We build welding cells for small and medium metalworking shops and sell them from a catalogue. We need a six-axis arc welding robot arm on its own stand, complete with torch and wire feeder, to go into those cells.

1. Volume: 1,500 a year.
2. Payload 6 kg at the tool flange, with its centre of mass on the flange's axis and up to 60 mm in front. Reach 1402 mm from the turning axis to the wrist centre. Work lies on tables about 800 mm above the cell's frame.
3. The three main axes must reach 180°/s and the wrist axes 360°/s. The arm must turn 150° to either side.
4. It must return to a taught point within ±0.1 mm, also after the torch neck has been changed.
5. Welding at 300 A with 1.2 mm wire. Wire stalls in long liners, so no more than 1.5 m from feeder to torch. A torch collision must signal the control.
6. The welding circuit must stay insulated from the arm.
7. The cell's frame has four M16 studs on a 410 mm square. Some customers have their own stands, with four M16 threads on a 300 mm square. Tools fit ISO 9409-1-40-4-M6.
8. Our cabinet supplies 200 V three-phase, for 2,600 W of motors in all. Every axis must hold when power fails.
9. Complete mass no more than 260 kg.
10. Two hard-wired signals must tell the cell which station the arm faces. If the control fails, the turn must be stopped physically, from full speed with the arm stretched out.
11. Spatter, fume and grinding dust every working day.
12. Works cost no more than EUR 12,000 without the cabinet, and EUR 120,000 for all tooling. We are machinists and fitters, and we cannot grind gear teeth.

**Design reasoning**

**Reach and the load on the shoulder**

The links follow from the reach. The shoulder stands 160 mm in front of the turning axis, the lower arm is 580 mm long, and the wrist centre lies 650 mm ahead of the elbow and 125 mm above it: 160 + 580 + √(650² + 125²) = 1402 mm. A 415 mm pedestal puts the shoulder 845 mm above the frame, close to table height.

The worst static load is the arm stretched out level. I estimate 18 kg for the lower arm, 24 for the elbow, 9 for the forearm, 3 for the wrist and 8 for the feeder. With the payload, J2 carries 9.81 × (18×0.25 + 24×0.65 + 8×0.55 + 9×1.05 + 3×1.25 + 6×1.40), about 450 N m. These masses must be confirmed on the scale.

**Where the motors and the feeder ride**

A parallelogram could keep J3's motor and reducer down at the shoulder. They weigh 7.5 kg, so this saves at most 7.5 × 9.81 × 0.58 = 43 N m of 450, and costs a rod, a crank and their bearings. J3's motor therefore sits on the elbow.

A feeder on the floor would save about 40 N m, but its torch cable would have to follow the whole reach and break the 1.5 m limit. The feeder goes over the elbow, and about 1.1 m of cable arches to the torch.

A hollow wrist would hide that cable, but needs large hollow gears and long concentric shafts. With the cost aim and no tooth grinding, I choose a solid wrist with two motors inside the forearm. The price is an outside cable that can catch on fixtures; how much room they leave it must still be asked of the buyer.

**Six drives from few sizes**

J1 to J3 use bought 121:1 cycloidal reducers, which carry the links on their own bearings. J1 and J2 share one size and one input gear. J4 to J6 use 50:1 strain wave reducers, and J5 and J6 share reducer and motor. The gears we cut ourselves all lie ahead of a reducer's slow stage, which divides their errors. The mitre gears are bought.

- J1 works only against inertia. Its 735 N m peak on an estimated 50 kg m², stretched out with the torch on, gives 14.7 rad/s², so 210°/s takes 0.25 s.
- J2 needs 450 N m. The 1000 W motor gives 4.77 × 121 × 0.8 = 462 N m continuously. The reducer is rated at 410 at 15 rpm and allows 1020 at peak.
- J3 needs about 125 N m with the forearm level, and has 165 rated and 410 peak.
- J4 has 25 N m through a 25:41 gear pair and its reducer. The payload with the wrist bent square asks for 6 × 9.81 × 0.16 = 9.4 N m.
- J5 sees the same 9.4 N m and about 1 more from the wrist's own weight, and has 11 rated, 23 peak.
- J6 has 11 N m. The payload on its axis asks for none at rest, and the torch, 158 mm off it, for about 3.

All six motors have spring-closed brakes. They add up to 2600 W.

**Iron below, aluminium above**

The base does not move, so it is cast iron. Turret, lower arm, elbow housing, forearm and wrist body are A356, because their weight counts toward 260 kg and, but for the turret's, loads J2. At 1,500 a year, dies for castings of this size would use up the tooling money, so all six are sand cast, with 1.5° of draft as the rule, less on deep walls, and 3 mm of stock on machined faces. The fork covers are small and number 3,000 a year, so they are die cast. Flat covers, deck and pedestal are laser cut.

The lower arm carries its conduit in an open channel. An open section twists easily, so a 6 mm cast deck under the conduit closes a cell behind it. Six M12 bolts on an 88 mm circle join the arm to J2. At about 45 kN each, friction holds 6 × 45 × 0.15 × 44 = 1780 N m against the 1020 peak. Each washer then presses on 309 mm² with roughly 150 MPa, so the casting is aged to T6.

**A stop that bends**

Stretched out at 210°/s with its torch, the arm carries 0.5 × 50 × 3.67² = 340 J. A rigid stop would pass that blow into the castings. Instead a lug under the turret meets a soft S355 pin, 28 mm across, pressed into the base. Its plastic moment is 28³/6 × 345 = 1262 N m. Hit 68 mm above its socket it yields at 18.6 kN, or 2780 N m about J1, and takes up the energy in about 7°. The motor's peak alone makes 735/0.15 = 4.9 kN and leaves it straight. J2 and J3 have polyurethane pads.

The worst blow brings the full payload, about 60 kg m² and 400 J, and a motor that still drives. It bends the pin through 400/(2780 − 735) = 0.196 rad or 11.2°, and the pin's room lets it go 33.5 mm or 12.8°. A 25 mm pin yields at 1980 N m and would need 18°. A 30 mm pin would strike at 3420 N m and stand only 0.5 mm from the harness guide, which this one clears by 1.5 mm.

The lug is 22 mm thick and held along about 50 mm of the turret's rim and ceiling, some 16 mm from the blow: 18600 × 16/(50 × 22²/6) = 74 MPa, so the turret too is aged to T6. In the socket the pin pushes with 58 kN on the upper 30 mm. If the 11 mm walls beside it took all of that, they would carry 58000/(2 × 11 × 30) = 88 MPa. The boss, 123 mm under the blow at the socket's foot, bends at 2290/21.4 = 107 MPa even without its web. A 250 MPa cast iron bears both, and lug and boss still hold if the steel hardens by half as it bends.

**Cables across the joints**

The harness lies in a rolling loop round the J1 post: 195° of legs at 120 mm radius and a half turn of 67 mm radius, about 620 mm in all. A sheet steel guide keeps it off the casting. A 36 mm conduit then runs outside past J2 and J3. The wrist's wires pass through a 17 mm bore on the J4 axis, which is why J4's motor stands 33 mm to one side.

**Keeping 300 A out of the bearings**

The circuit is broken in three places: an 8 mm phenolic base under the feeder, an insulated core in the shock sensor, and a 24 mm phenolic adapter at the flange with bushes round its screws. The neck's copper tube, 12.7 × 2 mm, has 67 mm² and carries 4.5 A/mm². A stainless jacket round it takes most of the knocks and is insulated from it. Keys and dowels from flange to neck locate a new neck. But the neck's key has 0.02 mm of play at 10 mm radius, so the wire tip, 158 mm off that axis, can swing 158 × 0.02/10 = 0.32 mm.

**Telling the cell where the arm faces**

A ring on the turret carries two curved cam strips, which pass two inductive switches at about 4 mm. The ring turns 3° either way for setting.

Both strips run to within 20° of the front, so that each switch still sees its strip at 150°. Strips 30° shorter would leave the outer 30° of the turn without a signal. In front the lower strip hangs from the ring, and the lower arm would meet either only at about 118°, past the 115° that the control allows. The upper one stands 38 mm over the ring but begins 90 mm to the left, clear of the forearm; the torch must keep off it as off the ring.

**Assembly and service**

The waist is built upside down on the turret, so that the harness can be laid in its loop before the base closes it. Wrist shafts are built on the bench, and shims set the mitre gears. Each axis has a pin hole pair or gauge hole for setting its encoder. The connector panel comes out on spare harness to change the encoder battery.

**Check against the brief**

1. Volume: the processes suit 1,500 a year.
2. Reach: met, 1402 mm. Payload: J2 bears it short of full stretch. There it is to be confirmed on the scale, because J2's 450 N m, on estimated masses, lies only just under the motor's 462. The reducer's 410 is for 6000 hours at 15 rpm. Welding turns J2 at less than 5 rpm, and even at 5 rpm 450 N m leaves 6000 × 15/5 × (410/450)^(10/3) = 13,200 hours. J5's 10.4 N m, at any reach, is close under its rated 11, so the wrist must be weighed too. A joint that proves overloaded needs a larger drive.
3. Speed and turn: met, with 210°/s on J1 to J3, 420 on J4 and J5, 620 on J6, and ±170° of turn. Near the ends of the turn the arm must be raised over the switch guard.
4. Repeatability: not met after a neck change, as the key's play lets the wire tip swing 0.32 mm, where ±0.1 mm allows 0.2. The key must fit without play, or the neck be held against one side of it; then to be tested.
5. Torch: cable length met, about 1.1 m, and collision signal met by the sensor's switch. Cable and sensor are rated 350 A; how hot the neck runs at 300 A is to be tested.
6. Insulation: three breaks; to be tested.
7. Interfaces: met, with 18 mm holes for M16 on 410 and 300 mm squares, and four M6 on a 40 mm circle at the flange.
8. Supply: 2.6 kW, met. Every axis has a brake, but its hold isn't shown: J2's needs 450/121 = 3.7 N m at the motor, and each brake's torque must be checked in the motor's data.
9. Mass: 235 kg by estimate against 260, too close to count as met before weighing. If it is over, the pedestal must be lightened first.
10. Signals: met from 8° to 150° to either side. Straight ahead and past about 155° both switches are off, and no station may lie there, which the buyer has yet to confirm. The J1 stop is to be tested: by calculation it holds, also with the full payload and a motor that still drives, which together take 11.2° of the pin's 12.8°. The pin is renewed after each crash.
11. Dirt: lip seals, O-rings and gaskets; to be tested.
12. Cost: not costed; works cost and tooling must be added up against EUR 12,000 and 120,000 before release. Shared drives, sand castings and the solid wrist serve it.

Weak spots remain. With the cam ring and switch guard fitted, J2 must be limited in the control to −78° and +115°, or −44° rearward while J3 is below zero, and no mechanical stop backs those limits, so J2 needs further pads just past −78° and +115°. No fixed pad can back the −44°, which depends on J3, so that one needs a safety-rated limit in the control. J4 to J6 have no mechanical stops; what an overrun does to the wrist's wires and the torch cable must be worked out, and stops added where it would tear them. The eye bolts lie below the centre of gravity, so for lifting the arm is folded, the feeder removed and the slings bound to the elbow. Slings can slip, so the turret needs a bolted lifting frame with its eyes above that centre, its strength to be worked out.

The model that follows doesn't have the lifting frame, J2's further pads or a neck fit without play yet; they must be made, and the J1 stop tested, before release.

design.py (build123d, millimetres) builds the pieces and their assembly, and ends with product, the parts list, where each made piece names the folder of its shop programs. Its other words: bodies: what moves as one, the first standing still; joins: how the copies of a body hold; joints: a tree, each at 0 in the pose drawn; couples: gears, screws, belts and cables; cables: drawn only; order: each copy with the way it comes from, and how far; show: about six seconds of the product at work; stands: false if it is held, hung or bolted down; mounted: what a wall, door or bench holds; part_of: the larger machine; yearly: how many are made in a year; spec: the ratings, loads, sizes and flows of such a product; drives: what moves each axis; tools: tool points with their payload; unit: two parts of one bought reducer or screw. Part 1 of 6:

FILE: design.py
"""Six-axis arc welding robot, 6 kg payload and 1402 mm reach, on its pedestal with zone cam ring, wire feeder and torch."""

import math
from collections import namedtuple
from functools import cache

from build123d import *


# ---------------------------------------------------------------- axes and pose
PEDESTAL_H = 415
J2_X, J2_Z = 160, 430
ARM_L = 580
J4_Z = 125
WRIST_X = 650
FLANGE_X = 100
J1, J2, J3, J4, J5, J6 = 42, -46.5, 59.5, 57, 28, 0  # from: facing +x, arm upright, forearm square to it, wrist straight

# ---------------------------------------------------------------- shop standards
DRAFT, STOCK = 1.5, 3  # sand castings
LEAD_IN, BACKLASH = 0.5, 0.08
PITCH = {3: 0.5, 4: 0.7, 5: 0.8, 6: 1, 8: 1.25, 10: 1.5, 12: 1.75, 16: 2}
TAP_DRILL = {3: 2.5, 4: 3.3, 5: 4.2, 6: 5, 8: 6.8, 10: 8.5, 12: 10.2, 16: 14}
CLEARANCE = {3: 3.4, 4: 4.5, 5: 5.5, 6: 6.6, 8: 9, 10: 11, 12: 13.5, 16: 18}
COUNTERBORE = {3: 6.2, 4: 8.2, 5: 9.5, 6: 10.8, 8: 14.5, 10: 18.5, 12: 20.5}
CAP_HEAD = {3: (5.5, 2.5), 4: (7, 3), 5: (8.5, 4), 6: (10, 5), 8: (13, 6), 10: (16, 8), 12: (18, 10), 16: (24, 14)}  # ISO 4762: head, key
BUTTON_HEAD = {3: (5.7, 1.65, 2), 4: (7.6, 2.2, 2.5), 5: (9.5, 2.75, 3), 6: (10.5, 3.3, 4)}  # ISO 7380: head, height, key
WASHER = {6: (6.4, 12, 1.6), 10: (10.5, 20, 2), 12: (13, 24, 2.5), 16: (17, 30, 3)}  # ISO 7089
GAUGE_16, GAUGE_13, GAUGE_11, PLATE_5, PLATE_6, PLATE_13, PLATE_19 = 1.52, 2.28, 3.04, 4.76, 6.35, 12.7, 19.05
SLIP, WIDE_SLIP, PRESS, STRETCH = 0.04, 0.14, 0.02, 0.4  # a spigot is this much under its bore (from d100: wide), a pressed seat this much over (in rubber: stretch)
FACE_GROOVE, SMALL_GROOVE, TURNED_GROOVE_W = (3.2, 2), (2, 1.15), 2.15  # width and depth for O-rings of 2.5 and of 1.5 mm cord; the latter's width on a spigot
ZERO_PINS = {1: 6, 2: 6, 3: 6, 4: 4, 5: 3, 6: 3}  # a pin of this size drops through both links of an axis at its zero, where the encoder is set; on J6 it stands in a gauge on the tool flange

# ---------------------------------------------------------------- bought drives, catalogue sizes
Cycloid = namedtuple("Cycloid", "body flange shaft length flange_from flange_to case_to case_pcd case_m out_pcd out_m port_r dowel o_ring module pinion spur_at")
RV40 = Cycloid(160, 190, 135, 76, 24, 46, 62, 175, 8, 88, 12, 52, (10, 20), (124, 2.5), 1.5, 12, 51)
RV20 = Cycloid(124, 145, 105, 65, 18, 38, 52, 135, 6, 70, 10, 38, (8, 16), (92, 2.5), 1, 14, 46)
CASE_SCREWS, HUB_SPREAD, HUB_RECESS, HUB_DOWEL_OUT, PORT_D = 12, 38, 4, 10, 5
DIAMOND_LAND, DIAMOND_FLANK = 0.25, 30  # beside a hub's pilot, or a round dowel, stands a diamond pin: its lands' width in diameters, and the angle of its flats
SPUR_RATIO, RING_PINS, SPUR_W, CRANK_D = 3, 40, 8, 18  # the input gear drives a spur gear on each of two crankshafts
CYCLOID_RATIO = 1 + SPUR_RATIO * RING_PINS
Servo = namedtuple("Servo", "frame length pilot pcd m flange shaft reach")
SERVO_1000, SERVO_800, SERVO_450 = Servo(130, 155, 110, 145, 8, 12, 19, 55), Servo(80, 144, 70, 90, 5, 8, 19, 40), Servo(80, 132, 70, 90, 5, 8, 19, 40)
SERVO_150, SERVO_100, SLIM_PLUG_D = Servo(40, 122, 30, 46, 4, 6, 8, 20), Servo(40, 96, 30, 46, 4, 5, 8, 20), 10
Wave = namedtuple("Wave", "d case length out_d case_pcd case_m out_pcd out_m")
WAVE_17, WAVE_20 = Wave(62, 19, 26, 40, 55, 3, 33, 3), Wave(90, 30, 42, 70, 82, 4, 56, 4)
WAVE_RATIO, WAVE_HUB, WAVE_MOUTH, HOLLOW_D, HOLLOW_BORE, HOLLOW_TAIL, HOLLOW_NOSE = 50, (5, 12), 33, 30, 21, 24.5, 31
WAVE_SPIGOT = WAVE_HUB[0] - 0.5
BEARING_688, BEARING_6806, BEARING_6811, SHAFT_SEAL, FLOAT = (8, 16, 5), (30, 42, 7), (55, 72, 9), (8, 14, 4), 0.02  # a floating ring's seat is this much over: G6
BEARING_696, J5_SEAL = (6, 15, 5), (10, 14, 3)
JOURNAL_D, PILOT_JOURNAL_D, BEARING_SEAT_D = BEARING_688[0] + 0.006, BEARING_696[0] + 0.004, BEARING_688[1] - 0.008  # k5, k5 and M7; the 688s, pressed by both rings, have C3 clearance
TRUNNION_D, CHEEK_BORE_D = BEARING_6811[0] + 0.008, BEARING_6811[1] + FLOAT  # k5
PIN_D = 8  # the small shafts
Key = namedtuple("Key", "w length seat way")  # DIN 6885; seat and way: its depth in the shaft and in the hub
SHAFT_KEY, GEAR_KEY = Key(2, 6, 1.2, 1), Key(3, 6, 1.8, 1.4)
KEY_TOP_R = PIN_D / 2 - SHAFT_KEY.seat + SHAFT_KEY.w  # the set screws bear on the keys

# ---------------------------------------------------------------- pedestal
PEDESTAL_W, PEDESTAL_R, FOOT_W, ANCHOR_PITCH, FOOT_WINDOW, TOP_WINDOW, STUD_L = 352, 26, 480, 410, 280, 200, 45
DRAIN_NOTCH_W = 20
WALL_H, SHORT_LEG = PEDESTAL_H - 2 * PLATE_19, 56  # two like halves, welded beside two corners
BASE_DOWEL, BASE_DOWEL_AT = (12, 28), ((156, 118), (-156, -118))  # a round dowel and a diamond pin
BASE_PIN_LAND, BASE_PIN_PRESS = 2, 0.03  # the latter's narrow lands, and its r6 shank over size

# ---------------------------------------------------------------- base (z from the mounting face)
BOLT_SQUARE = 300  # four 18 mm holes for M16
FLANGE_W, FLANGE_INSET, FOOT_L, FLANGE_H, BOLT_SEAT_Z, BOLT_SEAT_D, BASE_PARTING = 344, 4, 60, 22, 20, 32, 12
DRUM_R, DRUM_H, DRUM_WALL, BASE_FLOOR = 166, 143, 12, 14
POST_R, POST_BORE_R, POST_SEAT_Z = 78, 62, 74
J1_BOLT_TURN, DRAIN_Z, DRAIN_BAR = 140, 82, 20  # a cast bar leads J1's grease out through the drum
STOP_R, STOP_ANGLE, STOP_LUG_W, STOP_PIN_D, STOP_HEAD_D, STOP_SLEEVE = 150, 195, 22, 28, 18, (24, 18)
STOP_BOSS_D, STOP_BOSS_TOP, STOP_SOCKET, STOP_STROKE, STOP_ROOM_W, STOP_WALL = 50, 85, 55, 32, 31, 9  # its socket, and the room that it bends in
STOP_BOSS_LEAD, STOP_WEB = 6, 24  # degrees that the boss runs on to either side, so that iron backs the pin against both blows
J1_ZERO_AT = (-148, 86)
LOOP_R, CLIP_ANGLE, CLIP_D, CLIP_T, CLIP_W, CLIP_EAR, CLIP_SEAT_Z = 120, 154, 21, 2, 15, 8.5, 174  # the harness' loop round J1: 22 over its braid, squeezed in a clip at each end
LOOP_LEGS = 195  # degrees in its two legs together: 171 reach either stop, 184 the end of the pin's stroke
GUIDE_R, GUIDE_TOP, GUIDE_STRIP, GUIDE_ARC, GUIDE_FLOOR_R = 133, 156, 28, (-80, 160), (92, 136)  # the loop's guide; outside that arc only a strip of its wall goes on
GLIDE_Z, GLIDE_R, GLIDE_ARC, GLIDE_LIP = 143, 110, (172, 280), (12, 30)  # the shelf that carries the upper leg; length and slope of its lip
BOX_X, BOX_W, BOX_BOTTOM, BOX_TOP, BOX_WALL, BOX_MOUTH = -295, 210, 6, 125, 10, 168
PLUG_YS, PLUG_Z, PLUG_WINDOW, PLUG_PITCH, PLUG_DEPTH, PLUG_LEVER_W = (-58, 6), 63.5, (35, 65), (32, 83), 14, 57  # size 10 B heavy-duty connectors
BOARD_AT, BOARD_SIZE, BOARD_PITCH, BOARD_T, STANDOFF_H = (53, 83), (50, 42), (42, 34), 1.6, 10  # board and battery keep 4 mm or more from the cored mouth
BATTERY_AT, BATTERY_PITCH, BATTERY_D, BATTERY_L = (52, 40), 46, 35, 64  # a D cell: 19 Ah at 0.6 mA last 3.6 years
BATTERY_PLUG, ENCODER_PLUG = (10, -12), (0, 14)  # the plugs' places on the board
PANEL_T, INNER_EARTH, OUTER_EARTH, LUG_T, LUG_L = PLATE_5, (-26, 40), (70, 22), 0.8, 16

# ---------------------------------------------------------------- zone switch
POST_X, POST_W, POST_FOOT_X, POST_SETTING, GUARD_TOP = -420, 90, -215, 3, 425
GUARD_FRONT, GUARD_REAR, GUARD_W, GUARD_SLOPE, GUARD_BOTTOM, GUARD_WINDOW = -385, -500, 110, 15, 188, (90, 243, 395)
GUARD_DEPTH, GUARD_BEND_R = GUARD_FRONT - GUARD_REAR - GAUGE_13, 2.5
SWITCH_AT, SWITCH_NOSE_X = ((22, 324), (-22, 281)), -352

# ---------------------------------------------------------------- turret (z from the mounting face, x forward)
SKIRT_R, SKIRT_BOTTOM, SKIRT_TOP, SKIRT_RIM = 178, 145, 178, 14
J1_INPUT_Z = SKIRT_BOTTOM + RV40.flange_from
POST_TOP = J1_INPUT_Z - RV40.length + HUB_RECESS
J1_MOTOR_Z, MOUNT_T, MOUNT_PITCH, J1_BOSS_R, TURRET_FLOOR = 186, 16, (124, 64), 104, 200
MOUNT_O_RING, J1_GREASE_AT, TURRET_GROMMET_AT = RV40.o_ring, ((48, -22), (48, 22)), (-40, 235)
GROMMET_D, GROMMET_BORE = 44, 15  # split, in a hole that passes the motors' plugs
TURRET_HALF, TURRET_WALL, TURRET_REAR, TURRET_TOP = 70, 9, -180, 335
TURRET_SLOPE = ((-35, TURRET_TOP + 2), (-90, 292))  # from the ridge down to the rear box
WELL = (-62, 46, 48)  # opening over the J1 motor's plugs and grease ports: rear, front, half width
WELL_SEAT_Z, WELL_COVER_W, WELL_COVER_FRONT, WELL_COVER_TAIL, WELL_BEND_R = 334, 118, 52, 48, 8
WELL_SCREW_Y, WELL_SCREW_XS, WELL_SCREW_DOWN = 54, (32, -22), 38
J2_HOUSING_R, J2_FACE_Y, J2_INPUT_Y, J2_MOTOR_Y, J2_SEAT_BOTTOM = 117, -75, -20, 10, 361
J2_RING_D, J2_RING_T, J2_RING_PCD, J2_SEAL = 228, 15, 210, (135, 150, 8)
SIDE_BOX_Y, SIDE_BOX_BOTTOM, SIDE_BOX_X, DECK_SEAT_Z = -206, 186, (-85, 125), 295
TURRET_PAD_AT, FRONT_PAD_AT, NAME_PAD_X, NAME_PAD_Z = (-150, -122), (155, -120, 238), 224, 280
EYE_AT, DECK_SCREW_AT = ((4, -194), (-78, 125)), ((-242, 0), (-66, -194), (-78, 160))
TURRET_CONDUIT_X, TURRET_CLAMP_Z = 78, 236
DECK_R, DECK_T, DECK_FRONT, DECK_WINDOW = 343, PLATE_6, 35, (-190, -180, 100)  # window: rear, right, left
RING_R, RING_W, RING_T, RING_SLOT_R, RING_SLOT_ANGLES, RING_SPARE_SLOT, RING_SETTING = 345, 25, PLATE_6, 332, (100, 183, 245), 302, 3
CAM_H, LOWER_CAM, UPPER_CAM = 44, (188, 340), (18, 172)  # the arcs that the two cam strips cover

# ---------------------------------------------------------------- lower arm (z from J2 to J3)
ARM_OUTLINE = ((0, 0, 83), (320, 255, -298), (218, 410, -200), (-4, ARM_L, 70), (92, 410, 200), (294, 190, 400))  # arcs: centre, radius
ARM_PARTING, ARM_RIM_Y, ARM_WALL = -97, -168, 10
J2_HUB_Y, J3_HUB_Y, J2_POCKET_Y, J3_POCKET_Y = -92, -50, -115, -73
J2_BOLT_Y, J3_BOLT_Y, J2_BOLT_TURN, J3_BOLT_TURN = -109, -66, 105, 162
ARM_DECK_Y, ARM_DECK_T, ARM_WINDOW_D, ARM_WINDOW_AT = -125, 6, 40, ((-40, 230), (-40, 380))  # a deck under the conduit closes the section against twist
ARM_POST_D = 16  # a post leads J3's zero hole through the cell under the deck
ARM_TIE_R, ARM_TIE_ANGLES = 64, (134, 159)  # tapped holes in the rim round J3
ARM_COVER = ((-103, 118), (11, 160), (11, 432), (-103, 462))
ARM_COVER_AT = ((-91, 135), (0, 168), (0, 338), (0, 423), (-92, 448), (-92, 338))
ARM_CONDUIT_X, ARM_CLAMP_ZS = -46, (172, 392)
ARM_PADS, ARM_PAD_Y, ARM_LUG_W = ((44, 480, 1), (-100, 502, -1)), -69, 34  # face, height, way
PAD_D, PAD_H, LOW_PAD_H, PAD_STUD = 28, 25, 12, 11
CONDUIT_D, CLAMP_PITCH, CLAMP_W, CLAMP_H, CLAMP_SQUEEZE = 36, 46, 56, 41, 0.6
CONDUIT_UNDER = CONDUIT_D / 2 - CLAMP_SQUEEZE  # its middle, under a cover

# ---------------------------------------------------------------- elbow housing (origin on J3, x along the forearm)
J3_HOUSING_R, J3_FACE_Y, J3_MOTOR_Y = 93, -35, 32
J3_INPUT_Y = J3_HUB_Y - HUB_RECESS + RV20.length
J3_RING_D, J3_RING_T, J3_RING_PCD, J3_SEAL = 184, 13, 168, (105, 120, 7)
ELBOW_X, ELBOW_Y, ELBOW_Z, ELBOW_WALL = (-80, 166), (-130, 58), (52, 196), 8
ELBOW_COVER = ((-82, 193, 8), (-82, 142, 16), (68, 53, 30), (163, 53, 20), (163, 193, 20))
ELBOW_COVER_AT = ((-62, 178), (-62, 154), (146, 176), (146, 70))
ELBOW_CLAMP_AT, ELBOW_CLAMP_TURN = (36, 96), -25
BOSS_R, BOSS_X, BARREL_PCD = 68, 182, 118
LAMP_AT, GROMMET_AT = (129, -106), (-28, 153)
PORT_X, PORT_YS, PORT_Z, PORT_SEAT_D, PORT_WALL = 75, (-5, -23, 13), 208, 16, 8  # in the front pad: the shock sensor's socket, and two spare ports
JUNCTION_AT, JUNCTION_PITCH, JUNCTION_SPACING, JUNCTION_H = (96, 166), 62, 24, 36  # the wrist's loom plugs into the harness here

# ---------------------------------------------------------------- J4 (x along the forearm) inside
J4_PLATE_T, GEAR_ROOM_D, BARREL_D, WEB_X, J4_REDUCER_X, BARREL_SEAT_X, J4_DOWEL = 5, 100, 134, 204, 215, 237, (5, 20)
BARREL_X, J4_DOWEL_TURN, J4_DOWEL_SUNK = BOSS_X + J4_PLATE_T, 120, (J4_DOWEL[1] - J4_PLATE_T) / 2
J4_PINION_Z, J4_WHEEL_Z, J4_GEAR_X, J4_GEAR_W = 25, 41, 194.5, 8  # module 1
PINION_WASHER, PINION_RECESS = (3.2, 12, 1.5), (14.5, 4.5)  # on the motor's shaft end, and the room for its screw in the barrel's web
SNAP_RING, SNAP_GROOVE_W = (28.8, 33.4, 1.5), 1.6  # SW 30, as it sits in its groove
J4_MOTOR_Y, J4_KEY_Z = -(J4_PINION_Z + J4_WHEEL_Z) / 2, J4_GEAR_X + J4_GEAR_W / 2 - J4_REDUCER_X
J4_SEAL, TUBE_SEAL, TUBE_D, TUBE_BORE = (70, 90, 7), (20, 26, 4), 20, 17
J4_BEARING_XS, INNER_SHOULDER_D, OUTER_SHOULDER_D = (J4_REDUCER_X - BEARING_6806[2], J4_REDUCER_X + HOLLOW_NOSE), 33, 38  # the rear one is held, the front one floats
INPUT_L, KEY_W, KEY_TOP, KEYWAY_L = 28, 6, 12.3, 25.5  # the input gears' bore, with a DIN 6885 keyway for a 19 mm shaft
INPUT_HUB, PINION_FROM, PINION_TO, PINION_SHIFT = (30, 35), 52, 64, 0.3

# ---------------------------------------------------------------- forearm and wrist
ROOT_X = J4_REDUCER_X + WAVE_20.length
BARREL_END, ROOT_RIM_X = ROOT_X - 0.5, ROOT_X + 0.5
J4_HUB_D, J4_HUB_T, J4_HUB_PILOT, J4_HUB_O_RING, ROOT_BORE, ROOT_DOWEL = 124, 9, 3, (45, 1.5), 68, (5, 16)
ROOT_SEAT_X = ROOT_X + J4_HUB_T
ROOT_D, ROOT_PCD, ROOT_ANGLES, NECK_X, NECK_R, BACK_FACE_W = 132, 112, (65, 90, 115, 245, 270, 295), 274, 50, 5  # the screws stand where the fork leaves a driver room
FORK_HALF, FORK_R, FORK_WALL, GAP_HALF, CROTCH_X, SCOOP_X = 55, 42, 6, 41, 556, 503
GAP_MILLED_X, GAP_CORNER_R = 572, 9.525  # from here on the cheeks' inner faces are milled
FLARE = ((280, 49.5, 49, 47), (292, 52, 46, 37), (304, 56, 43.6, 18), (316, 58, 42.3, 6), (328, FORK_HALF + STOCK, FORK_R, 4))  # from the round neck to the fork: x, half width, half height, corner
COVER_X, COVER_H, COVER_LAND, COVER_WALL, COVER_SEAT_H = 313, 15, 1.2, 3, 7  # the fork is 140 wide over its covers
COVER_SCREW_XS, COVER_SCREW_Z = (326, 435, 592), 32
J5_MOTOR_X, J6_MOTOR_X, MOTOR_SEAT_Y, PLATE_SCREW_Z, BELT_TAKE_UP = 454.4, 380, 44, 29, 2  # for belts of 504 and 630 mm
BELT_PITCH, BELT_W, BELT_T, BELT_Y, PULLEY_Y, PULLEY_L = 4.5, 6, 1.1, 56, 54, 10  # S4.5M
PULLEY_TOP = PULLEY_L - 1
PITCH_LINE, GROOVE_W, GROOVE_R, GROOVE_DEPTH, GROOVE_TIP_R, GROOVE_ROOT_R = 0.38, 2.93, 2.98, 1.8, 0.5, 0.8  # the S4.5M groove: its flanks are struck from the pitch line
SMALL_PULLEY, LARGE_PULLEY, PULLEY_FLANGE, PULLEY_BOSS_D = 20, 30, 1.6, 9.8
CHEEK_SEAT_Y, J5_CAP_D, J5_CAP_PCD, CAP_T, WRIST_BEARING_Y, JOURNAL_PCD, JOURNAL_SEAT_Y = 49, 75, 69, 5, 43, 47.5, 50.5
WRIST_HALF, WRIST_WALL_Y, WRIST_CAVITY_D, JOURNAL_END_Y = 40, 17, 40, 24
J5_OUTPUT_Y = CHEEK_SEAT_Y - WAVE_17.length
J5_BEARING_Y = WRIST_WALL_Y + 0.5
J5_SNAP_RING, J5_SNAP_GROOVE_W = (13.2, 16.6, 1), 1.1  # SB 16, as it sits in its groove over the J5 shaft's held bearing
J5_CAP_BOSS, PULLEY_RECESS = (19, 2), (31, 1.5)  # the boss that carries that groove, and its room in the large pulley
J5_PILOT_D, J5_PILOT_L, J5_HEAD_ROOM = 48, 6, 3  # the ring that centres and seals the J5 output, and the room for the case screws' heads round it
J5_PILOT_Y, J5_GROOVE_Y = J5_OUTPUT_Y + J5_PILOT_L, J5_OUTPUT_Y + J5_PILOT_L / 2
J5_O_RING, JOURNAL_O_RING, JOURNAL_GROOVE_Y, NOSE_O_RING, NOSE_RECESS = (39.5, 1.5), (37.5, 1.5), 36, (63, 1), (65, 0.75)  # the grease room's static seals
NOSE_R, NOSE_X, SLEEVE_X, SLEEVE_D, J6_REDUCER_X, SEAL_CAP_X, SEAL_CAP_PCD, J6_SEAL = 39, 72, 52, 30, 58, 92, 70, (50, 62, 7)
BEVEL_TEETH, BEVEL_FACE, BEVEL_BACK, SHIM = 24, 5, 22, (8, 14, 0.5)  # module 1 mitre gears; shims of 0.3 to 0.7, picked to the measured seats, set their backlash
WRIST_OUTLET_R = 12
TOOL_D, TOOL_PCD, TOOL_RECESS, TOOL_PIN = 50, 40, 25, 6  # ISO 9409-1-40-4-M6

# ---------------------------------------------------------------- torch (x from the wrist centre)
ADAPTER_D, ADAPTER_L, TORCH_OFFSET, SENSOR_D, CLAMP_D, BRACKET_W, CLAMP_LUG, SLIT_W = 56, 24, 158, 52, 64, 30, (50, 11), 2
SENSOR_SEAT_D, SENSOR_KEY, INSULATOR_D, INSULATOR_COLLAR = 48, (6, 2.5), 9, (14, 3)  # the sensor's keyed seat, and the bushes round the bracket's screws
SENSOR_X, BOOT_X, HOLDER_X, NECK_START, HOLDER_COVER_D, NECK_SCREW_X = 106, 180, 246, 285, 38, 255
SENSOR_SHOULDER_X = FLANGE_X + ADAPTER_L + PLATE_19
CORE_D, CORE_NOSE_D, CORE_NOSE_X, SENSOR_BORE = 16, 29, 224, 24
NECK_PLUG_D, PLUG_NOSE, PLUG_BORE, NECK_INSERT, NECK_FLAT, NECK_KEY, NECK_O_RING = 20, (14, 9), 8, 7, (8.5, 8), Key(4, 14, 2, 0), (11, 1.5)
NECK_GROOVE = (11.6, 3, TURNED_GROOVE_W)  # diameter, place and width
JACKET_D, JACKET_WALL, NECK_BEND_R, NECK_ANGLE, NECK_CORNER_X, NOZZLE_L, NOZZLE_D, NOZZLE_MOUTH = 17.462, 1.2, 70, 45, 345, 73, 21, 13.5
NECK_D, NECK_WALL, SOCKET_DEPTH, PLUG_L, GLUE = 12.7, 2, 55, 35, 0.06  # the conductor in the jacket, 67 mm2
NECK_BUSH_D, NECK_BUSH_FLOOR, JACKET_END, BUSH_SKIRT = 21, 2, -8, 4  # the insulators at the jacket's two ends
BUSH_D, BUSH_RIM, BUSH_L, NOZZLE_THREAD, HOLDER_D, HOLDER_COLLAR, TIP_SEAT, FINE_PITCH = 18, 5, 12, 15, 12, 2, 40, 1  # M18 x 1 and M12 x 1; z from the nozzle's rear end
NECK_END, NECK_RING_L, LINER_BORE = -BUSH_RIM - HOLDER_COLLAR, 7, 6
PLUG_END = NECK_START - SOCKET_DEPTH + PLUG_L
NECK_REACH = TORCH_OFFSET / math.sin(math.radians(NECK_ANGLE)) - 6  # from the neck's corner to the nozzle's mouth

# ---------------------------------------------------------------- feeder (z from the top of its plate)
FEEDER_Z, FEEDER_TILT, SHELF_T = 225, 11, PLATE_5
SHELF_X, SHELF_Y, SHELF_LIP, TONGUE_X, TONGUE_R, HOOK_Y, HOOK_R = (-208, 79), (-135, 90), 30, -296, 6, (-60, 10), 26
SHELF_PADS, SHELF_SCREW_YS, HOOK_SCREW_XS = ((-76, -32), (6, 76)), (-105, 42), (-246, -278)
FEEDER_X, FEEDER_Y, FEEDER_H, FEEDER_LIFT, WIRE_Y, WIRE_Z, SLEEVE_PIN = (-168, 30), (-38, 28), 181, 20, -10, 120, 16
FEEDER_FOOT_AT, KNOB_XS, VALVE_AT, VALVE_PITCH = ((-140, -22), (-140, 14), (-12, -22), (-12, 14)), (-143, 6), (52, 72), 30
FEEDER_BASE_X, FEEDER_BASE_T, FEEDER_EAR, FEEDER_BASE_WEB = (-186, 48), 8, 8, 3  # its insulating base
LEAD_D, LEAD_Y, LEAD_CLIP_X = 17, -76, -15  # the welding lead along the shelf

# ---------------------------------------------------------------- the links' frames
BASE = Pos(0, 0, PEDESTAL_H)
TURRET = BASE * Rot(0, 0, J1)
ARM = TURRET * Pos(J2_X, 0, J2_Z) * Rot(0, J2, 0)
ELBOW = ARM * Pos(0, 0, ARM_L) * Rot(0, J3, 0)
BARREL = ELBOW * Pos(0, 0, J4_Z)
FOREARM = BARREL * Rot(J4, 0, 0)
FORK = FOREARM * Pos(WRIST_X, 0, 0)
WRIST = FORK * Rot(0, J5, 0)
TOOL = WRIST * Rot(J6, 0, 0)
ON_SHELF = Pos(0, 0, FEEDER_Z) * Rot(0, -FEEDER_TILT, 0)
FEEDER = ELBOW * ON_SHELF


# ================================================================ sketches and features that many pieces use
def polar(r, angle):
    return r * math.cos(math.radians(angle)), r * math.sin(math.radians(angle))


def bolt_circle(pcd, count, start=0, about=(0, 0)):
    return [(about[0] + u, about[1] + v) for u, v in (polar(pcd / 2, start + 360 * k / count) for k in range(count))]


def corners(w, h, about=(0, 0)):
    return [(about[0] + u * w / 2, about[1] + v * h / 2) for u, v in ((1, 1), (-1, 1), (-1, -1), (1, -1))]


def hub_bolts(reducer, turn, about=(0, 0)):
    """Two groups of three, between the reducer's two crankshafts."""
    return [p for k in (-1, 0, 1) for p in bolt_circle(reducer.out_pcd, 2, turn + k * HUB_SPREAD, about)]


def clip_foot(d):
    """From a P-clip's screw to the middle of its loop."""
    return d / 2 + CLIP_EAR


def hub_ports(reducer, turn, about=(0, 0)):
    """The grease hole and the dowel, each over one crankshaft."""
    return bolt_circle(2 * reducer.port_r, 2, turn - 90, about)


def seat(point, out, across=None):
    """A place whose z points out of the work."""
    return Location(Plane(point, across or ((0, 1, 0) if abs(out[0]) == 1 else (1, 0, 0)), out))


def on_x(x, points, way=1):
    return [seat((x, u, v), (way, 0, 0)) for u, v in points]


def on_y(y, points, way=-1):
    return [seat((u, y, v), (0, way, 0)) for u, v in points]


def on_z(z, points, way=1):
    return [seat((u, v, z), (0, 0, way)) for u, v in points]


def side(y):
    """The plane at y, with x and z as its axes; it looks toward -y."""
    return Plane.XZ.offset(-y)


def outline(points):
    """A face from corners (u, v) or (u, v, radius)."""
    spots, runs = [Vector(p[0], p[1]) for p in points], []
    for k, p in enumerate(spots):
        r = points[k][2] if len(points[k]) > 2 else 0
        a, b = (spots[k - 1] - p).normalized(), (spots[(k + 1) % len(spots)] - p).normalized()
        half = math.radians(a.get_angle(b)) / 2
        runs.append((p + a * r / math.tan(half), p + (a + b).normalized() * (r / math.sin(half) - r), p + b * r / math.tan(half)) if r else (p,))
    edges = []
    for run, following in zip(runs, runs[1:] + runs[:1]):
        edges += [Edge.make_three_point_arc(*run)] if len(run) == 3 else []
        edges += [Edge.make_line(run[-1], following[0])] if (run[-1] - following[0]).length > 1e-5 else []
    face = Face(Wire(edges))
    return face if face.normal_at().Z > 0 else -face


def oblong(u0, u1, v0, v1, r=0):
    return outline([(u0, v0, r), (u1, v0, r), (u1, v1, r), (u0, v1, r)])


def disc(d, about=(0, 0)):
    return Face(Wire.make_circle(d / 2, Plane((*about, 0))))


def wrap(circles, grow=0):
    """A face bounded by arcs (u, v, radius; negative if hollow) and their tangents, anticlockwise."""
    circles, normals, edges = [(u, v, r + grow) for u, v, r in circles], [], []
    for (u, v, r), (u2, v2, r2) in zip(circles, circles[1:] + circles[:1]):
        normals.append(math.degrees(math.atan2(v2 - v, u2 - u) - math.acos((r - r2) / math.hypot(u2 - u, v2 - v))))
    spot = lambda c, angle: Vector(c[0], c[1]) + Vector(*polar(c[2], angle))
    for k, c in enumerate(circles):
        turn = (normals[k] - normals[k - 1]) % 360 - 360 * (c[2] < 0)
        edges.append(Edge.make_three_point_arc(*(spot(c, normals[k - 1] + turn * f) for f in (0, 0.5, 1))))
        edges.append(Edge.make_line(spot(c, normals[k]), spot(circles[(k + 1) % len(circles)], normals[k])))
    return Face(Wire(edges))


def slot(a, b, w):
    return wrap([(*a, w / 2), (*b, w / 2)])


def arc_band(r0, r1, start, end):
    arcs = [Edge.make_three_point_arc(*(polar(r, a) for a in (start, (start + end) / 2, end))) for r in (r0, r1)]
    face = Face(Wire([*arcs, *(Edge.make_line(polar(r0, a), polar(r1, a)) for a in (start, end))]))
    return face if face.normal_at().Z > 0 else -face


def strip(points, t, r):
    """The section of bent sheet: points run along the face that has the metal on its left; r is the inside radius."""
    spots, near, far = [Vector(*p) for p in points], [], []
    ways = [(b - a).normalized() for a, b in zip(spots, spots[1:])]
    for p, a, b in zip(spots, ways[:1] + ways, ways + ways[-1:]):
        turn, mitre = a.cross(b).Z, Vector(-a.Y - b.Y, a.X + b.X) / (1 + a.dot(b))
        near.append((p.X, p.Y, 0 if abs(turn) < 1e-6 else r + t * (turn > 0)))
        far.append((p.X + t * mitre.X, p.Y + t * mitre.Y, 0 if abs(turn) < 1e-6 else r + t * (turn < 0)))
    return outline(near + far[::-1])


def turned(points):
    """The half section of a round piece from (diameter, z), or (diameter, z, chamfer); a negative chamfer is a radius."""
    spots, out = [Vector(p[0] / 2, p[1]) for p in points], []
    for k, p in enumerate(spots):
        size = points[k][2] if len(points[k]) > 2 else 0
        ends = [p + (q - p).normalized() * size for q in (spots[k - 1], spots[(k + 1) % len(spots)])] if size > 0 else [p]
        out += [(q.X, q.Y, max(-size, 0)) for q in ends]
    return Plane.XZ * outline(out)


def lathed(points):
    return Solid.revolve(turned(points), 360, Axis.Z)


def drafted(face, parting, back, forth, edge=0, draft=DRAFT):
    """A body drawn from both halves of a mould: the face lies in the parting and tapers to either side; edge rounds its ends."""
    with BuildPart() as part:
        for amount in (-back, forth):
            if amount:
                extrude(parting * face, abs(amount), parting.z_dir * amount, taper=draft)
        if edge:
            ends = part.faces().filter_by(parting).sort_by(Axis(parting.origin, parting.z_dir))
            fillet([e for f, amount in ((ends[0], back), (ends[-1], forth)) if amount for e in f.edges()], edge)
    return part.part


def sharp_edges(part):
    """Each edge where two faces meet at an angle, with the way from one face's normal to the other's."""
    normals = {}
    for face in part.faces():
        for edge in face.edges():
            normals.setdefault(edge, []).append(face.normal_at(edge @ 0.5))
    return [(edge, (n[0] - n[1]).normalized()) for edge, n in normals.items() if len(n) == 2 and n[0].get_angle(n[1]) > 12]


def inside_corners(part):
    return [edge for edge, across in sharp_edges(part) if part.part.is_inside(edge @ 0.5 + across * 0.3)]


def sink(seats, points):
    """Cuts a round hole of that half section (z negative into the work) at each seat."""
    cutter = lathed(points)
    add([s * cutter for s in seats], mode=Mode.SUBTRACT)


def bore(seats, d, depth, above=0, lead=0):
    sink(seats, [(0, above), (d + 2 * lead, above), *([(d + 2 * lead, 0)] if lead and above else []), *([(d, -lead)] if lead else []), (d, -depth), (0, -depth)])


def drill_depth(m, depth):
    return depth + math.ceil(4 * PITCH[m])


def tap(seats, m, depth, through=False):
    d, deep = TAP_DRILL[m], drill_depth(m, depth)
    sink(seats, [(0, 0), (m, 0), (m, -depth), *([(0, -depth)] if through else [(d, -depth), (d, -deep), (0, -deep - 0.182 * d)])])


def clear(seats, m, depth, sunk=0, washer=False):
    """A screw's clearance hole under each seat, and the counterbore over it."""
    d = WASHER[m][1] + 1 if washer else COUNTERBORE[m]
    sink(seats, [*([(0, sunk), (d, sunk), (d, 0)] if sunk else [(0, 0)]), (CLEARANCE[m], 0), (CLEARANCE[m], -depth), (0, -depth)])


def face_groove(at, o_ring, size=FACE_GROOVE):
    d, (w, deep) = sum(o_ring), size
    sink([at], [(d - w, 0), (d + w, 0), (d + w, -deep), (d - w, -deep)])


def ring_groove(inside, outside, z, w):
    revolve(turned([(inside, z), (outside, z), (outside, z + w), (inside, z + w)]), Axis.Z, mode=Mode.SUBTRACT)


def drilled(seats, d, depth):
    sink(seats, [(0, 0), (d, 0), (d, -depth), (0, -depth - 0.3 * d)])


def grease_way(at, depth, m=6):
    """A drilled passage with the thread of its plug."""
    tap([at], m, 2 * m, through=True)
    drilled([at], TAP_DRILL[m], depth)


def keyway(d, key, length):
    """In a hub of that bore, toward +x."""
    extrude(oblong(0, d / 2 + key.way, -key.w / 2, key.w / 2), length, mode=Mode.SUBTRACT)


def lifted(seats, by):
    return [s * Pos(0, 0, by) for s in seats]


def gear(module, teeth, shift=0):
    """Involute teeth, 20 degrees, a tooth on +x."""
    pitch, edges = module * teeth / 2, []
    base, root, tip = pitch * math.cos(math.radians(20)), pitch - (1.25 - shift) * module, pitch + (1 + shift) * module
    involute = lambda r: math.tan(a := math.acos(min(base / r, 1))) - a
    half = lambda r: math.degrees(((math.pi / 2 + 2 * shift * math.tan(math.radians(20))) * module - BACKLASH) / (2 * pitch) + involute(pitch) - involute(r))
    blend = root + 0.3 * module
    flank = [(root, half(blend) + math.degrees(0.22 * module / root)), *((r, half(r)) for r in (blend, (blend + pitch) / 2, pitch, (pitch + tip) / 2, tip))]
    for k in range(teeth):
        at, step = 360 * k / teeth, 360 / teeth
        edges += [Edge.make_spline([polar(r, at + way * a) for r, a in flank[1:]]) for way in (-1, 1)]
        edges += [Edge.make_line(*(polar(r, at + way * a) for r, a in flank[:2])) for way in (-1, 1)]
        edges.append(Edge.make_three_point_arc(*(polar(tip, at + way * flank[-1][1]) for way in (-1, 0, 1))))
        edges.append(Edge.make_three_point_arc(*(polar(root, at + a) for a in (flank[0][1], step / 2, step - flank[0][1]))))
    face = Face(Wire(edges))
    return face if face.normal_at().Z > 0 else -face


# ================================================================ hole patterns, each in its link's frame
J2_AT, J3_AT, J4_AT, J5_AT = (J2_X, J2_Z), (0, ARM_L), (0, J4_Z), (WRIST_X, 0)
ANCHORS = on_z(PLATE_19, corners(ANCHOR_PITCH, ANCHOR_PITCH))
BASE_BOLTS = on_z(BOLT_SEAT_Z, corners(BOLT_SQUARE, BOLT_SQUARE))
BASE_DOWELS = on_z(0, BASE_DOWEL_AT, -1)
BASE_PINS = [seat((*p, -BASE_DOWEL[1] / 2), (0, 0, 1), (*p, 0)) for p in BASE_DOWEL_AT]
J1_HUB_BOLTS = on_z(POST_SEAT_Z, hub_bolts(RV40, J1_BOLT_TURN), -1)
J1_HUB = seat((0, 0, POST_TOP - HUB_RECESS), (0, 0, 1))
J1_DOWEL, J1_PORT = on_z(POST_TOP - HUB_RECESS, hub_ports(RV40, J1_BOLT_TURN))
J1_DRAIN = Rot(0, 0, J1_BOLT_TURN + 90) * seat((DRUM_R, 0, DRAIN_Z), (1, 0, 0))
J1_STOP = Pos(*polar(STOP_R, STOP_ANGLE), STOP_BOSS_TOP)
J1_ZEROS = on_z(BOX_TOP, [J1_ZERO_AT]) + on_z(SKIRT_BOTTOM, [J1_ZERO_AT], -1)
FLOOR_DRAINS = on_z(BASE_FLOOR, bolt_circle(250, 4, 45))
CLIP_FOOT = clip_foot(CLIP_D)
BASE_CLIP = Rot(0, 0, CLIP_ANGLE) * Pos(LOOP_R - CLIP_FOOT, 0, BASE_FLOOR)
GUIDE_SCREWS, GUIDE_BED = on_z(BASE_FLOOR, [polar(LOOP_R - CLIP_FOOT, CLIP_ANGLE - 75 * k) for k in (1, 2, 3)]), BASE_FLOOR + GAUGE_16
TURRET_CLIP = Rot(0, 0, CLIP_ANGLE) * seat((LOOP_R + CLIP_FOOT, 0, CLIP_SEAT_Z), (0, 0, -1), (-1, 0, 0))
PANEL_SCREWS = on_x(BOX_X, [(y, z) for y in (-94, 94) for z in (24, 65, 106)], -1)
PLUG_SCREWS = [p for y in PLUG_YS for p in corners(*PLUG_PITCH, (y, PLUG_Z))]
BATTERY_SCREWS = [(BATTERY_AT[0] + way * BATTERY_PITCH / 2, BATTERY_AT[1]) for way in (-1, 1)]
PANEL_THREADS = on_z(PANEL_T, [*PLUG_SCREWS, *BATTERY_SCREWS, INNER_EARTH, OUTER_EARTH])
POST_SCREWS = on_z(BOX_TOP, corners(45, 60, (-255, 0)))
GUARD_SCREWS = on_z(GUARD_TOP, [(-462, y) for y in (-25, 25)])
SWITCH_SCREWS = [(y, z + dz) for y, z in SWITCH_AT for dz in (-24, 24)]
J1_CASE_SCREWS = on_z(SKIRT_BOTTOM, bolt_circle(RV40.case_pcd, CASE_SCREWS), -1)
MOUNT_SCREWS = on_z(J1_MOTOR_Z, corners(*MOUNT_PITCH), -1)
J2_CASE_SCREWS = on_y(J2_INPUT_Y - RV40.flange_from, bolt_circle(RV40.case_pcd, CASE_SCREWS, 0, J2_AT))
J2_GREASE = seat((J2_X, 0, J2_Z), (0, -1, 0)) * Rot(0, 0, 75) * seat((J2_HOUSING_R + 1, 0, 12), (1, 0, 0))
TURRET_GROMMET = on_y(TURRET_HALF, [TURRET_GROMMET_AT], 1)
WELL_SLOPE = (Vector(TURRET_SLOPE[0]) - Vector(TURRET_SLOPE[1])).get_angle(Vector(1, 0))
WELL_RIDGE = Pos(TURRET_SLOPE[0][0] + 1, 0, WELL_SEAT_Z)
WELL_TAIL = WELL_RIDGE * Rot(0, -WELL_SLOPE, 0)
WELL_SCREWS = [s for y in (-WELL_SCREW_Y, WELL_SCREW_Y) for s in (*on_z(WELL_SEAT_Z, [(x, y) for x in WELL_SCREW_XS]), WELL_TAIL * Pos(-WELL_SCREW_DOWN, y, 0))]
J2_RING_SCREWS = on_y(J2_FACE_Y, bolt_circle(J2_RING_PCD, 12, 15, J2_AT))
J2_ZERO_AT, J3_ZERO_AT, JACK_ANGLE = polar(J2_RING_PCD / 2, 90), polar(J3_RING_PCD / 2, 270), 120  # two jacking holes push a seal ring off
J2_ZERO = on_y(J2_FACE_Y, [(J2_X, J2_Z + J2_ZERO_AT[1])])
J2_MOTOR_SCREWS = on_y(J2_MOTOR_Y, bolt_circle(SERVO_1000.pcd, 4, 45, J2_AT), 1)
SIDE_COVER_SCREWS = on_y(SIDE_BOX_Y, [(-74, 282), (-74, 202), (42, 282), (114, 256), (10, 199)])
FRONT_PAD_SEAT = seat(FRONT_PAD_AT, (1, 0, 0))
NAME_PAD_HOLES = on_x(NAME_PAD_X, [(y, NAME_PAD_Z) for y in (-30, 12)])
TURRET_TIES = [Pos(104, -97, 282) * Rot(0, 25, 0), Pos(*FRONT_PAD_AT) * Pos(-8, 0, 16)]  # spare threads, on the cable box and on the pad's lug
J2_HUB_BOLTS = on_y(J2_BOLT_Y, hub_bolts(RV40, J2_BOLT_TURN))
J3_HUB_BOLTS = on_y(J3_BOLT_Y, hub_bolts(RV20, J3_BOLT_TURN, J3_AT))
ARM_PAD_SEATS = [seat((x, ARM_PAD_Y, z), (way, 0, 0)) for x, z, way in ARM_PADS]
ARM_HOLDING = on_y(ARM_PARTING, ARM_WINDOW_AT)  # hold it on the mill
ARM_HUBS = [seat((u, y - HUB_RECESS, v), (0, 1, 0)) for y, (u, v) in ((J2_HUB_Y, (0, 0)), (J3_HUB_Y, J3_AT))]
ARM_PORTS = hub_ports(RV40, J2_BOLT_TURN), hub_ports(RV20, J3_BOLT_TURN, J3_AT)
ARM_GREASE = [seat((u, y, v), (0, -1, 0)) for ((u, v), _), y in zip(ARM_PORTS, (J2_POCKET_Y, J3_POCKET_Y))]  # outlets
ARM_DOWELS = [seat((u, hub.position.Y, v), (0, 1, 0), (hub.position.X - u, 0, hub.position.Z - v)) for (_, (u, v)), hub in zip(ARM_PORTS, ARM_HUBS)]  # x toward the pilot
ARM_ZEROS = on_y(J2_HUB_Y, [J2_ZERO_AT], 1) + on_y(J3_HUB_Y, [(0, ARM_L + J3_ZERO_AT[1])], 1)
ARM_TIES = on_y(-86, [(ARM_OUTLINE[3][0] + u, ARM_L + v) for u, v in (polar(ARM_TIE_R, a) for a in ARM_TIE_ANGLES)])
J3_CASE_SCREWS = on_y(J3_INPUT_Y - RV20.flange_from, bolt_circle(RV20.case_pcd, CASE_SCREWS))
J3_GREASE = seat((0, 0, 0), (0, -1, 0)) * Rot(0, 0, 255) * seat((J3_HOUSING_R + 0.5, 0, -17), (1, 0, 0))
J4_GREASE = [Rot(0, 0, a) * seat((BARREL_D / 2, 0, z), (1, 0, 0)) for a, z in ((60, 10), (225, 37))]  # filler on the gear room, outlet over the reducer's port
J4_PINION_ROOM = seat((J4_MOTOR_Y, 0, WEB_X - BARREL_X), (0, 0, -1))
J3_RING_SCREWS = on_y(J3_FACE_Y, bolt_circle(J3_RING_PCD, 12, 15))
J3_MOTOR_SCREWS = on_y(J3_MOTOR_Y, bolt_circle(SERVO_450.pcd, 4, 45), 1)
ELBOW_PORTS = on_x(PORT_X, [(y, PORT_Z) for y in PORT_YS])
BARREL_SCREWS = bolt_circle(BARREL_PCD, 6, 30)
BARREL_DOWELS = bolt_circle(BARREL_PCD, 2, J4_DOWEL_TURN)
JUNCTION_SCREWS = [(JUNCTION_AT[0] + way * JUNCTION_PITCH / 2, JUNCTION_AT[1]) for way in (-1, 1)]
ROOT_SCREWS, ROOT_DOWEL_AT, J4_ZERO_AT = [polar(ROOT_PCD / 2, a) for a in ROOT_ANGLES], (ROOT_PCD / 2, 0), polar(ROOT_PCD / 2, 78)
SHELF_SCREWS = on_z(0, [((a + b) / 2, y) for a, b in SHELF_PADS for y in SHELF_SCREW_YS])
HOOK_SCREWS = on_z(-SHELF_T, [(x, y) for x in HOOK_SCREW_XS for y in (HOOK_Y[0] + 14, HOOK_Y[1] - 14)], -1)

FEEDER_SCREWS = [(x, y) for x in (FEEDER_BASE_X[0] + FEEDER_EAR, FEEDER_BASE_X[1] - FEEDER_EAR) for y in (FEEDER_Y[0] + FEEDER_EAR, FEEDER_Y[1] - FEEDER_EAR)]
FEEDER_FEET = on_z(FEEDER_BASE_T, FEEDER_FOOT_AT, -1)
LEAD_CLIP = Pos(LEAD_CLIP_X, LEAD_Y - clip_foot(LEAD_D)) * Rot(0, 0, 90)
VALVE_SCREWS = [(VALVE_AT[0] + way * VALVE_PITCH / 2, VALVE_AT[1]) for way in (-1, 1)]
COVER_SCREWS = [(x, way * COVER_SCREW_Z) for x in COVER_SCREW_XS for way in (-1, 1)]
WRIST_MOTORS = ((J5_MOTOR_X, 1), (J6_MOTOR_X, -1))  # place, and the side that its belt runs on
PLATE_SCREWS = [s for x, way in WRIST_MOTORS for s in on_y(way * MOTOR_SEAT_Y, [(x, z) for z in (-PLATE_SCREW_Z, PLATE_SCREW_Z)], way)]
J5_CAP_SCREWS = on_y(CHEEK_SEAT_Y, bolt_circle(J5_CAP_PCD, 6, 0, J5_AT), 1)
JOURNAL_SCREWS = bolt_circle(JOURNAL_PCD, 4, 45)
J5_ZERO_AT, J6_ZERO_AT = (0, J5_CAP_PCD / 2), (0, SEAL_CAP_PCD / 2)
WRIST_FILLER = seat((-FORK_R, 0, 0), (-1, 0, 0))  # the mitre gears' mesh is checked through it
WAVE_CASE_SCREWS, WAVE_OUT_SCREWS = bolt_circle(WAVE_17.case_pcd, 6, 30), bolt_circle(WAVE_17.out_pcd, 8, 22.5)
J4_CASE_SCREWS, J4_OUT_SCREWS = bolt_circle(WAVE_20.case_pcd, 8, 22.5), bolt_circle(WAVE_20.out_pcd, 8, 22.5)
SEAL_CAP_SCREWS, TOOL_SCREWS, TOOL_PIN_AT = bolt_circle(SEAL_CAP_PCD, 6), bolt_circle(TOOL_PCD, 4, 45), (0, TOOL_PCD / 2)
BRACKET_PIN_AT = (0, -TOOL_PCD / 2)
COLLAR_SCREW = seat((CLAMP_LUG[0] - 9, TORCH_OFFSET + CLAMP_LUG[1], PLATE_19 / 2), (0, 1, 0))
GAS_HOLES, TIP_THREAD = [Rot(0, 0, a) * seat((HOLDER_D / 2 - 1, 0, BUSH_L + 6), (1, 0, 0)) for a in range(0, 360, 90)], 9
MITRE_SCREW = seat((9, 0, BEVEL_BACK - 3.5), (1, 0, 0))
NECK_SCREW = seat((0, CORE_NOSE_D / 2, NECK_SCREW_X), (0, 1, 0))
RING_SCREWS = [polar(RING_SLOT_R, a) for a in RING_SLOT_ANGLES]
TURRET_CLAMPS = [seat((TURRET_CONDUIT_X, SIDE_BOX_Y, TURRET_CLAMP_Z), (0, -1, 0))]
ARM_CLAMPS = on_y(ARM_RIM_Y, [(ARM_CONDUIT_X, z) for z in ARM_CLAMP_ZS])
ELBOW_CLAMPS = [s * Rot(0, 0, ELBOW_CLAMP_TURN) for s in on_y(ELBOW_Y[0], [ELBOW_CLAMP_AT])]


def clamp_screws(clamps):
    return [c * Pos(way * CLAMP_PITCH / 2, 0, 0) for c in clamps for way in (-1, 1)]


def motor_screws(servo):
    return bolt_circle(servo.pcd, 4 if servo.frame > 40 else 2, 45)


# ================================================================ castings: the skin, the cores that hollow it, then the machining
def stop_room(w):
    return Rot(0, 0, STOP_ANGLE) * slot((STOP_R, -STOP_STROKE), (STOP_R, STOP_STROKE), w)


@cache
def base_skin():
    w, inset, foot = FLANGE_W / 2, FLANGE_W / 2 - FLANGE_INSET, FLANGE_W / 2 - FOOT_L
    quarter = [(inset, foot - 8, 6), (w, foot, 6), (w, w, 22), (foot, w, 6), (foot - 8, inset, 6)]
    feet = [(u * c - v * s, u * s + v * c, r) for c, s in ((1, 0), (0, 1), (-1, 0), (0, -1)) for u, v, r in quarter]
    parting = Plane.XY.offset(BASE_PARTING)
    with BuildPart() as part:
        add(drafted(outline(feet), parting, BASE_PARTING + STOCK, FLANGE_H - BASE_PARTING))
        add(drafted(disc(2 * DRUM_R), parting, 0, DRUM_H + STOCK - BASE_PARTING, draft=1.1))
        extrude(Plane.XY.offset(DRUM_H + STOCK) * stop_room(STOP_ROOM_W + 2 * STOP_WALL), BOX_TOP - DRUM_H - 2 * STOCK, taper=-1.1)
        add(drafted(oblong(BOX_X - STOCK - 2, -100, -BOX_W / 2 - 2, BOX_W / 2 + 2, 8), parting, BASE_PARTING - BOX_BOTTOM, BOX_TOP + 2 - BASE_PARTING, 2, 1.1))
        fillet(inside_corners(part), 5)
    return part.part


@cache
def base_cores():
    """The ring-shaped room for the harness with the connector box, and the hollow of the post."""
    rim, half = 2 * (DRUM_R - DRUM_WALL), BOX_W / 2 - BOX_WALL
    with BuildPart() as ring:
        revolve(turned([(2 * POST_R + 4, BASE_FLOOR, -8), (rim, BASE_FLOOR, -8), (rim - 6, DRUM_H + 30), (0, DRUM_H + 30), (0, POST_TOP + STOCK),
                        (2 * POST_R, POST_TOP + STOCK, -3)]), Axis.Z)
        extrude(Plane.XY.offset(BOX_BOTTOM + BOX_WALL) * oblong(BOX_X + 12, -115, -half, half, 10), BOX_TOP - BOX_BOTTOM - 2 * BOX_WALL - 4)
        extrude(Plane.YZ.offset(BOX_X - 35) * oblong(-BOX_MOUTH / 2, BOX_MOUTH / 2, BOX_BOTTOM + BOX_WALL + 2, BOX_TOP - BOX_WALL - 6, 4), 55)
        extrude(Plane(J1_DRAIN) * square(DRAIN_BAR, 6), POST_R - DRUM_R - 6, mode=Mode.SUBTRACT)
        # the stop pin's room, and its boss, with a nose on the free side and a web to the drum wall
        extrude(Plane.XY.offset(STOP_BOSS_TOP) * stop_room(STOP_ROOM_W), DRUM_H + 30 - STOP_BOSS_TOP)
        socket, nose = ((*polar(STOP_R, a), STOP_BOSS_D / 2) for a in (STOP_ANGLE, STOP_ANGLE - STOP_BOSS_LEAD))
        boss = wrap([nose, socket, (*polar(DRUM_R - DRUM_WALL / 2, STOP_ANGLE + STOP_WEB), DRUM_WALL / 2 + 2), socket])
        extrude(boss, STOP_BOSS_TOP, mode=Mode.SUBTRACT)
    with BuildPart() as post:
        revolve(turned([(0, -30), (2 * POST_BORE_R + 6, -30), (2 * POST_BORE_R, POST_SEAT_Z - 2, -6), (0, POST_SEAT_Z - 2)]), Axis.Z)
    return ring.part, post.part
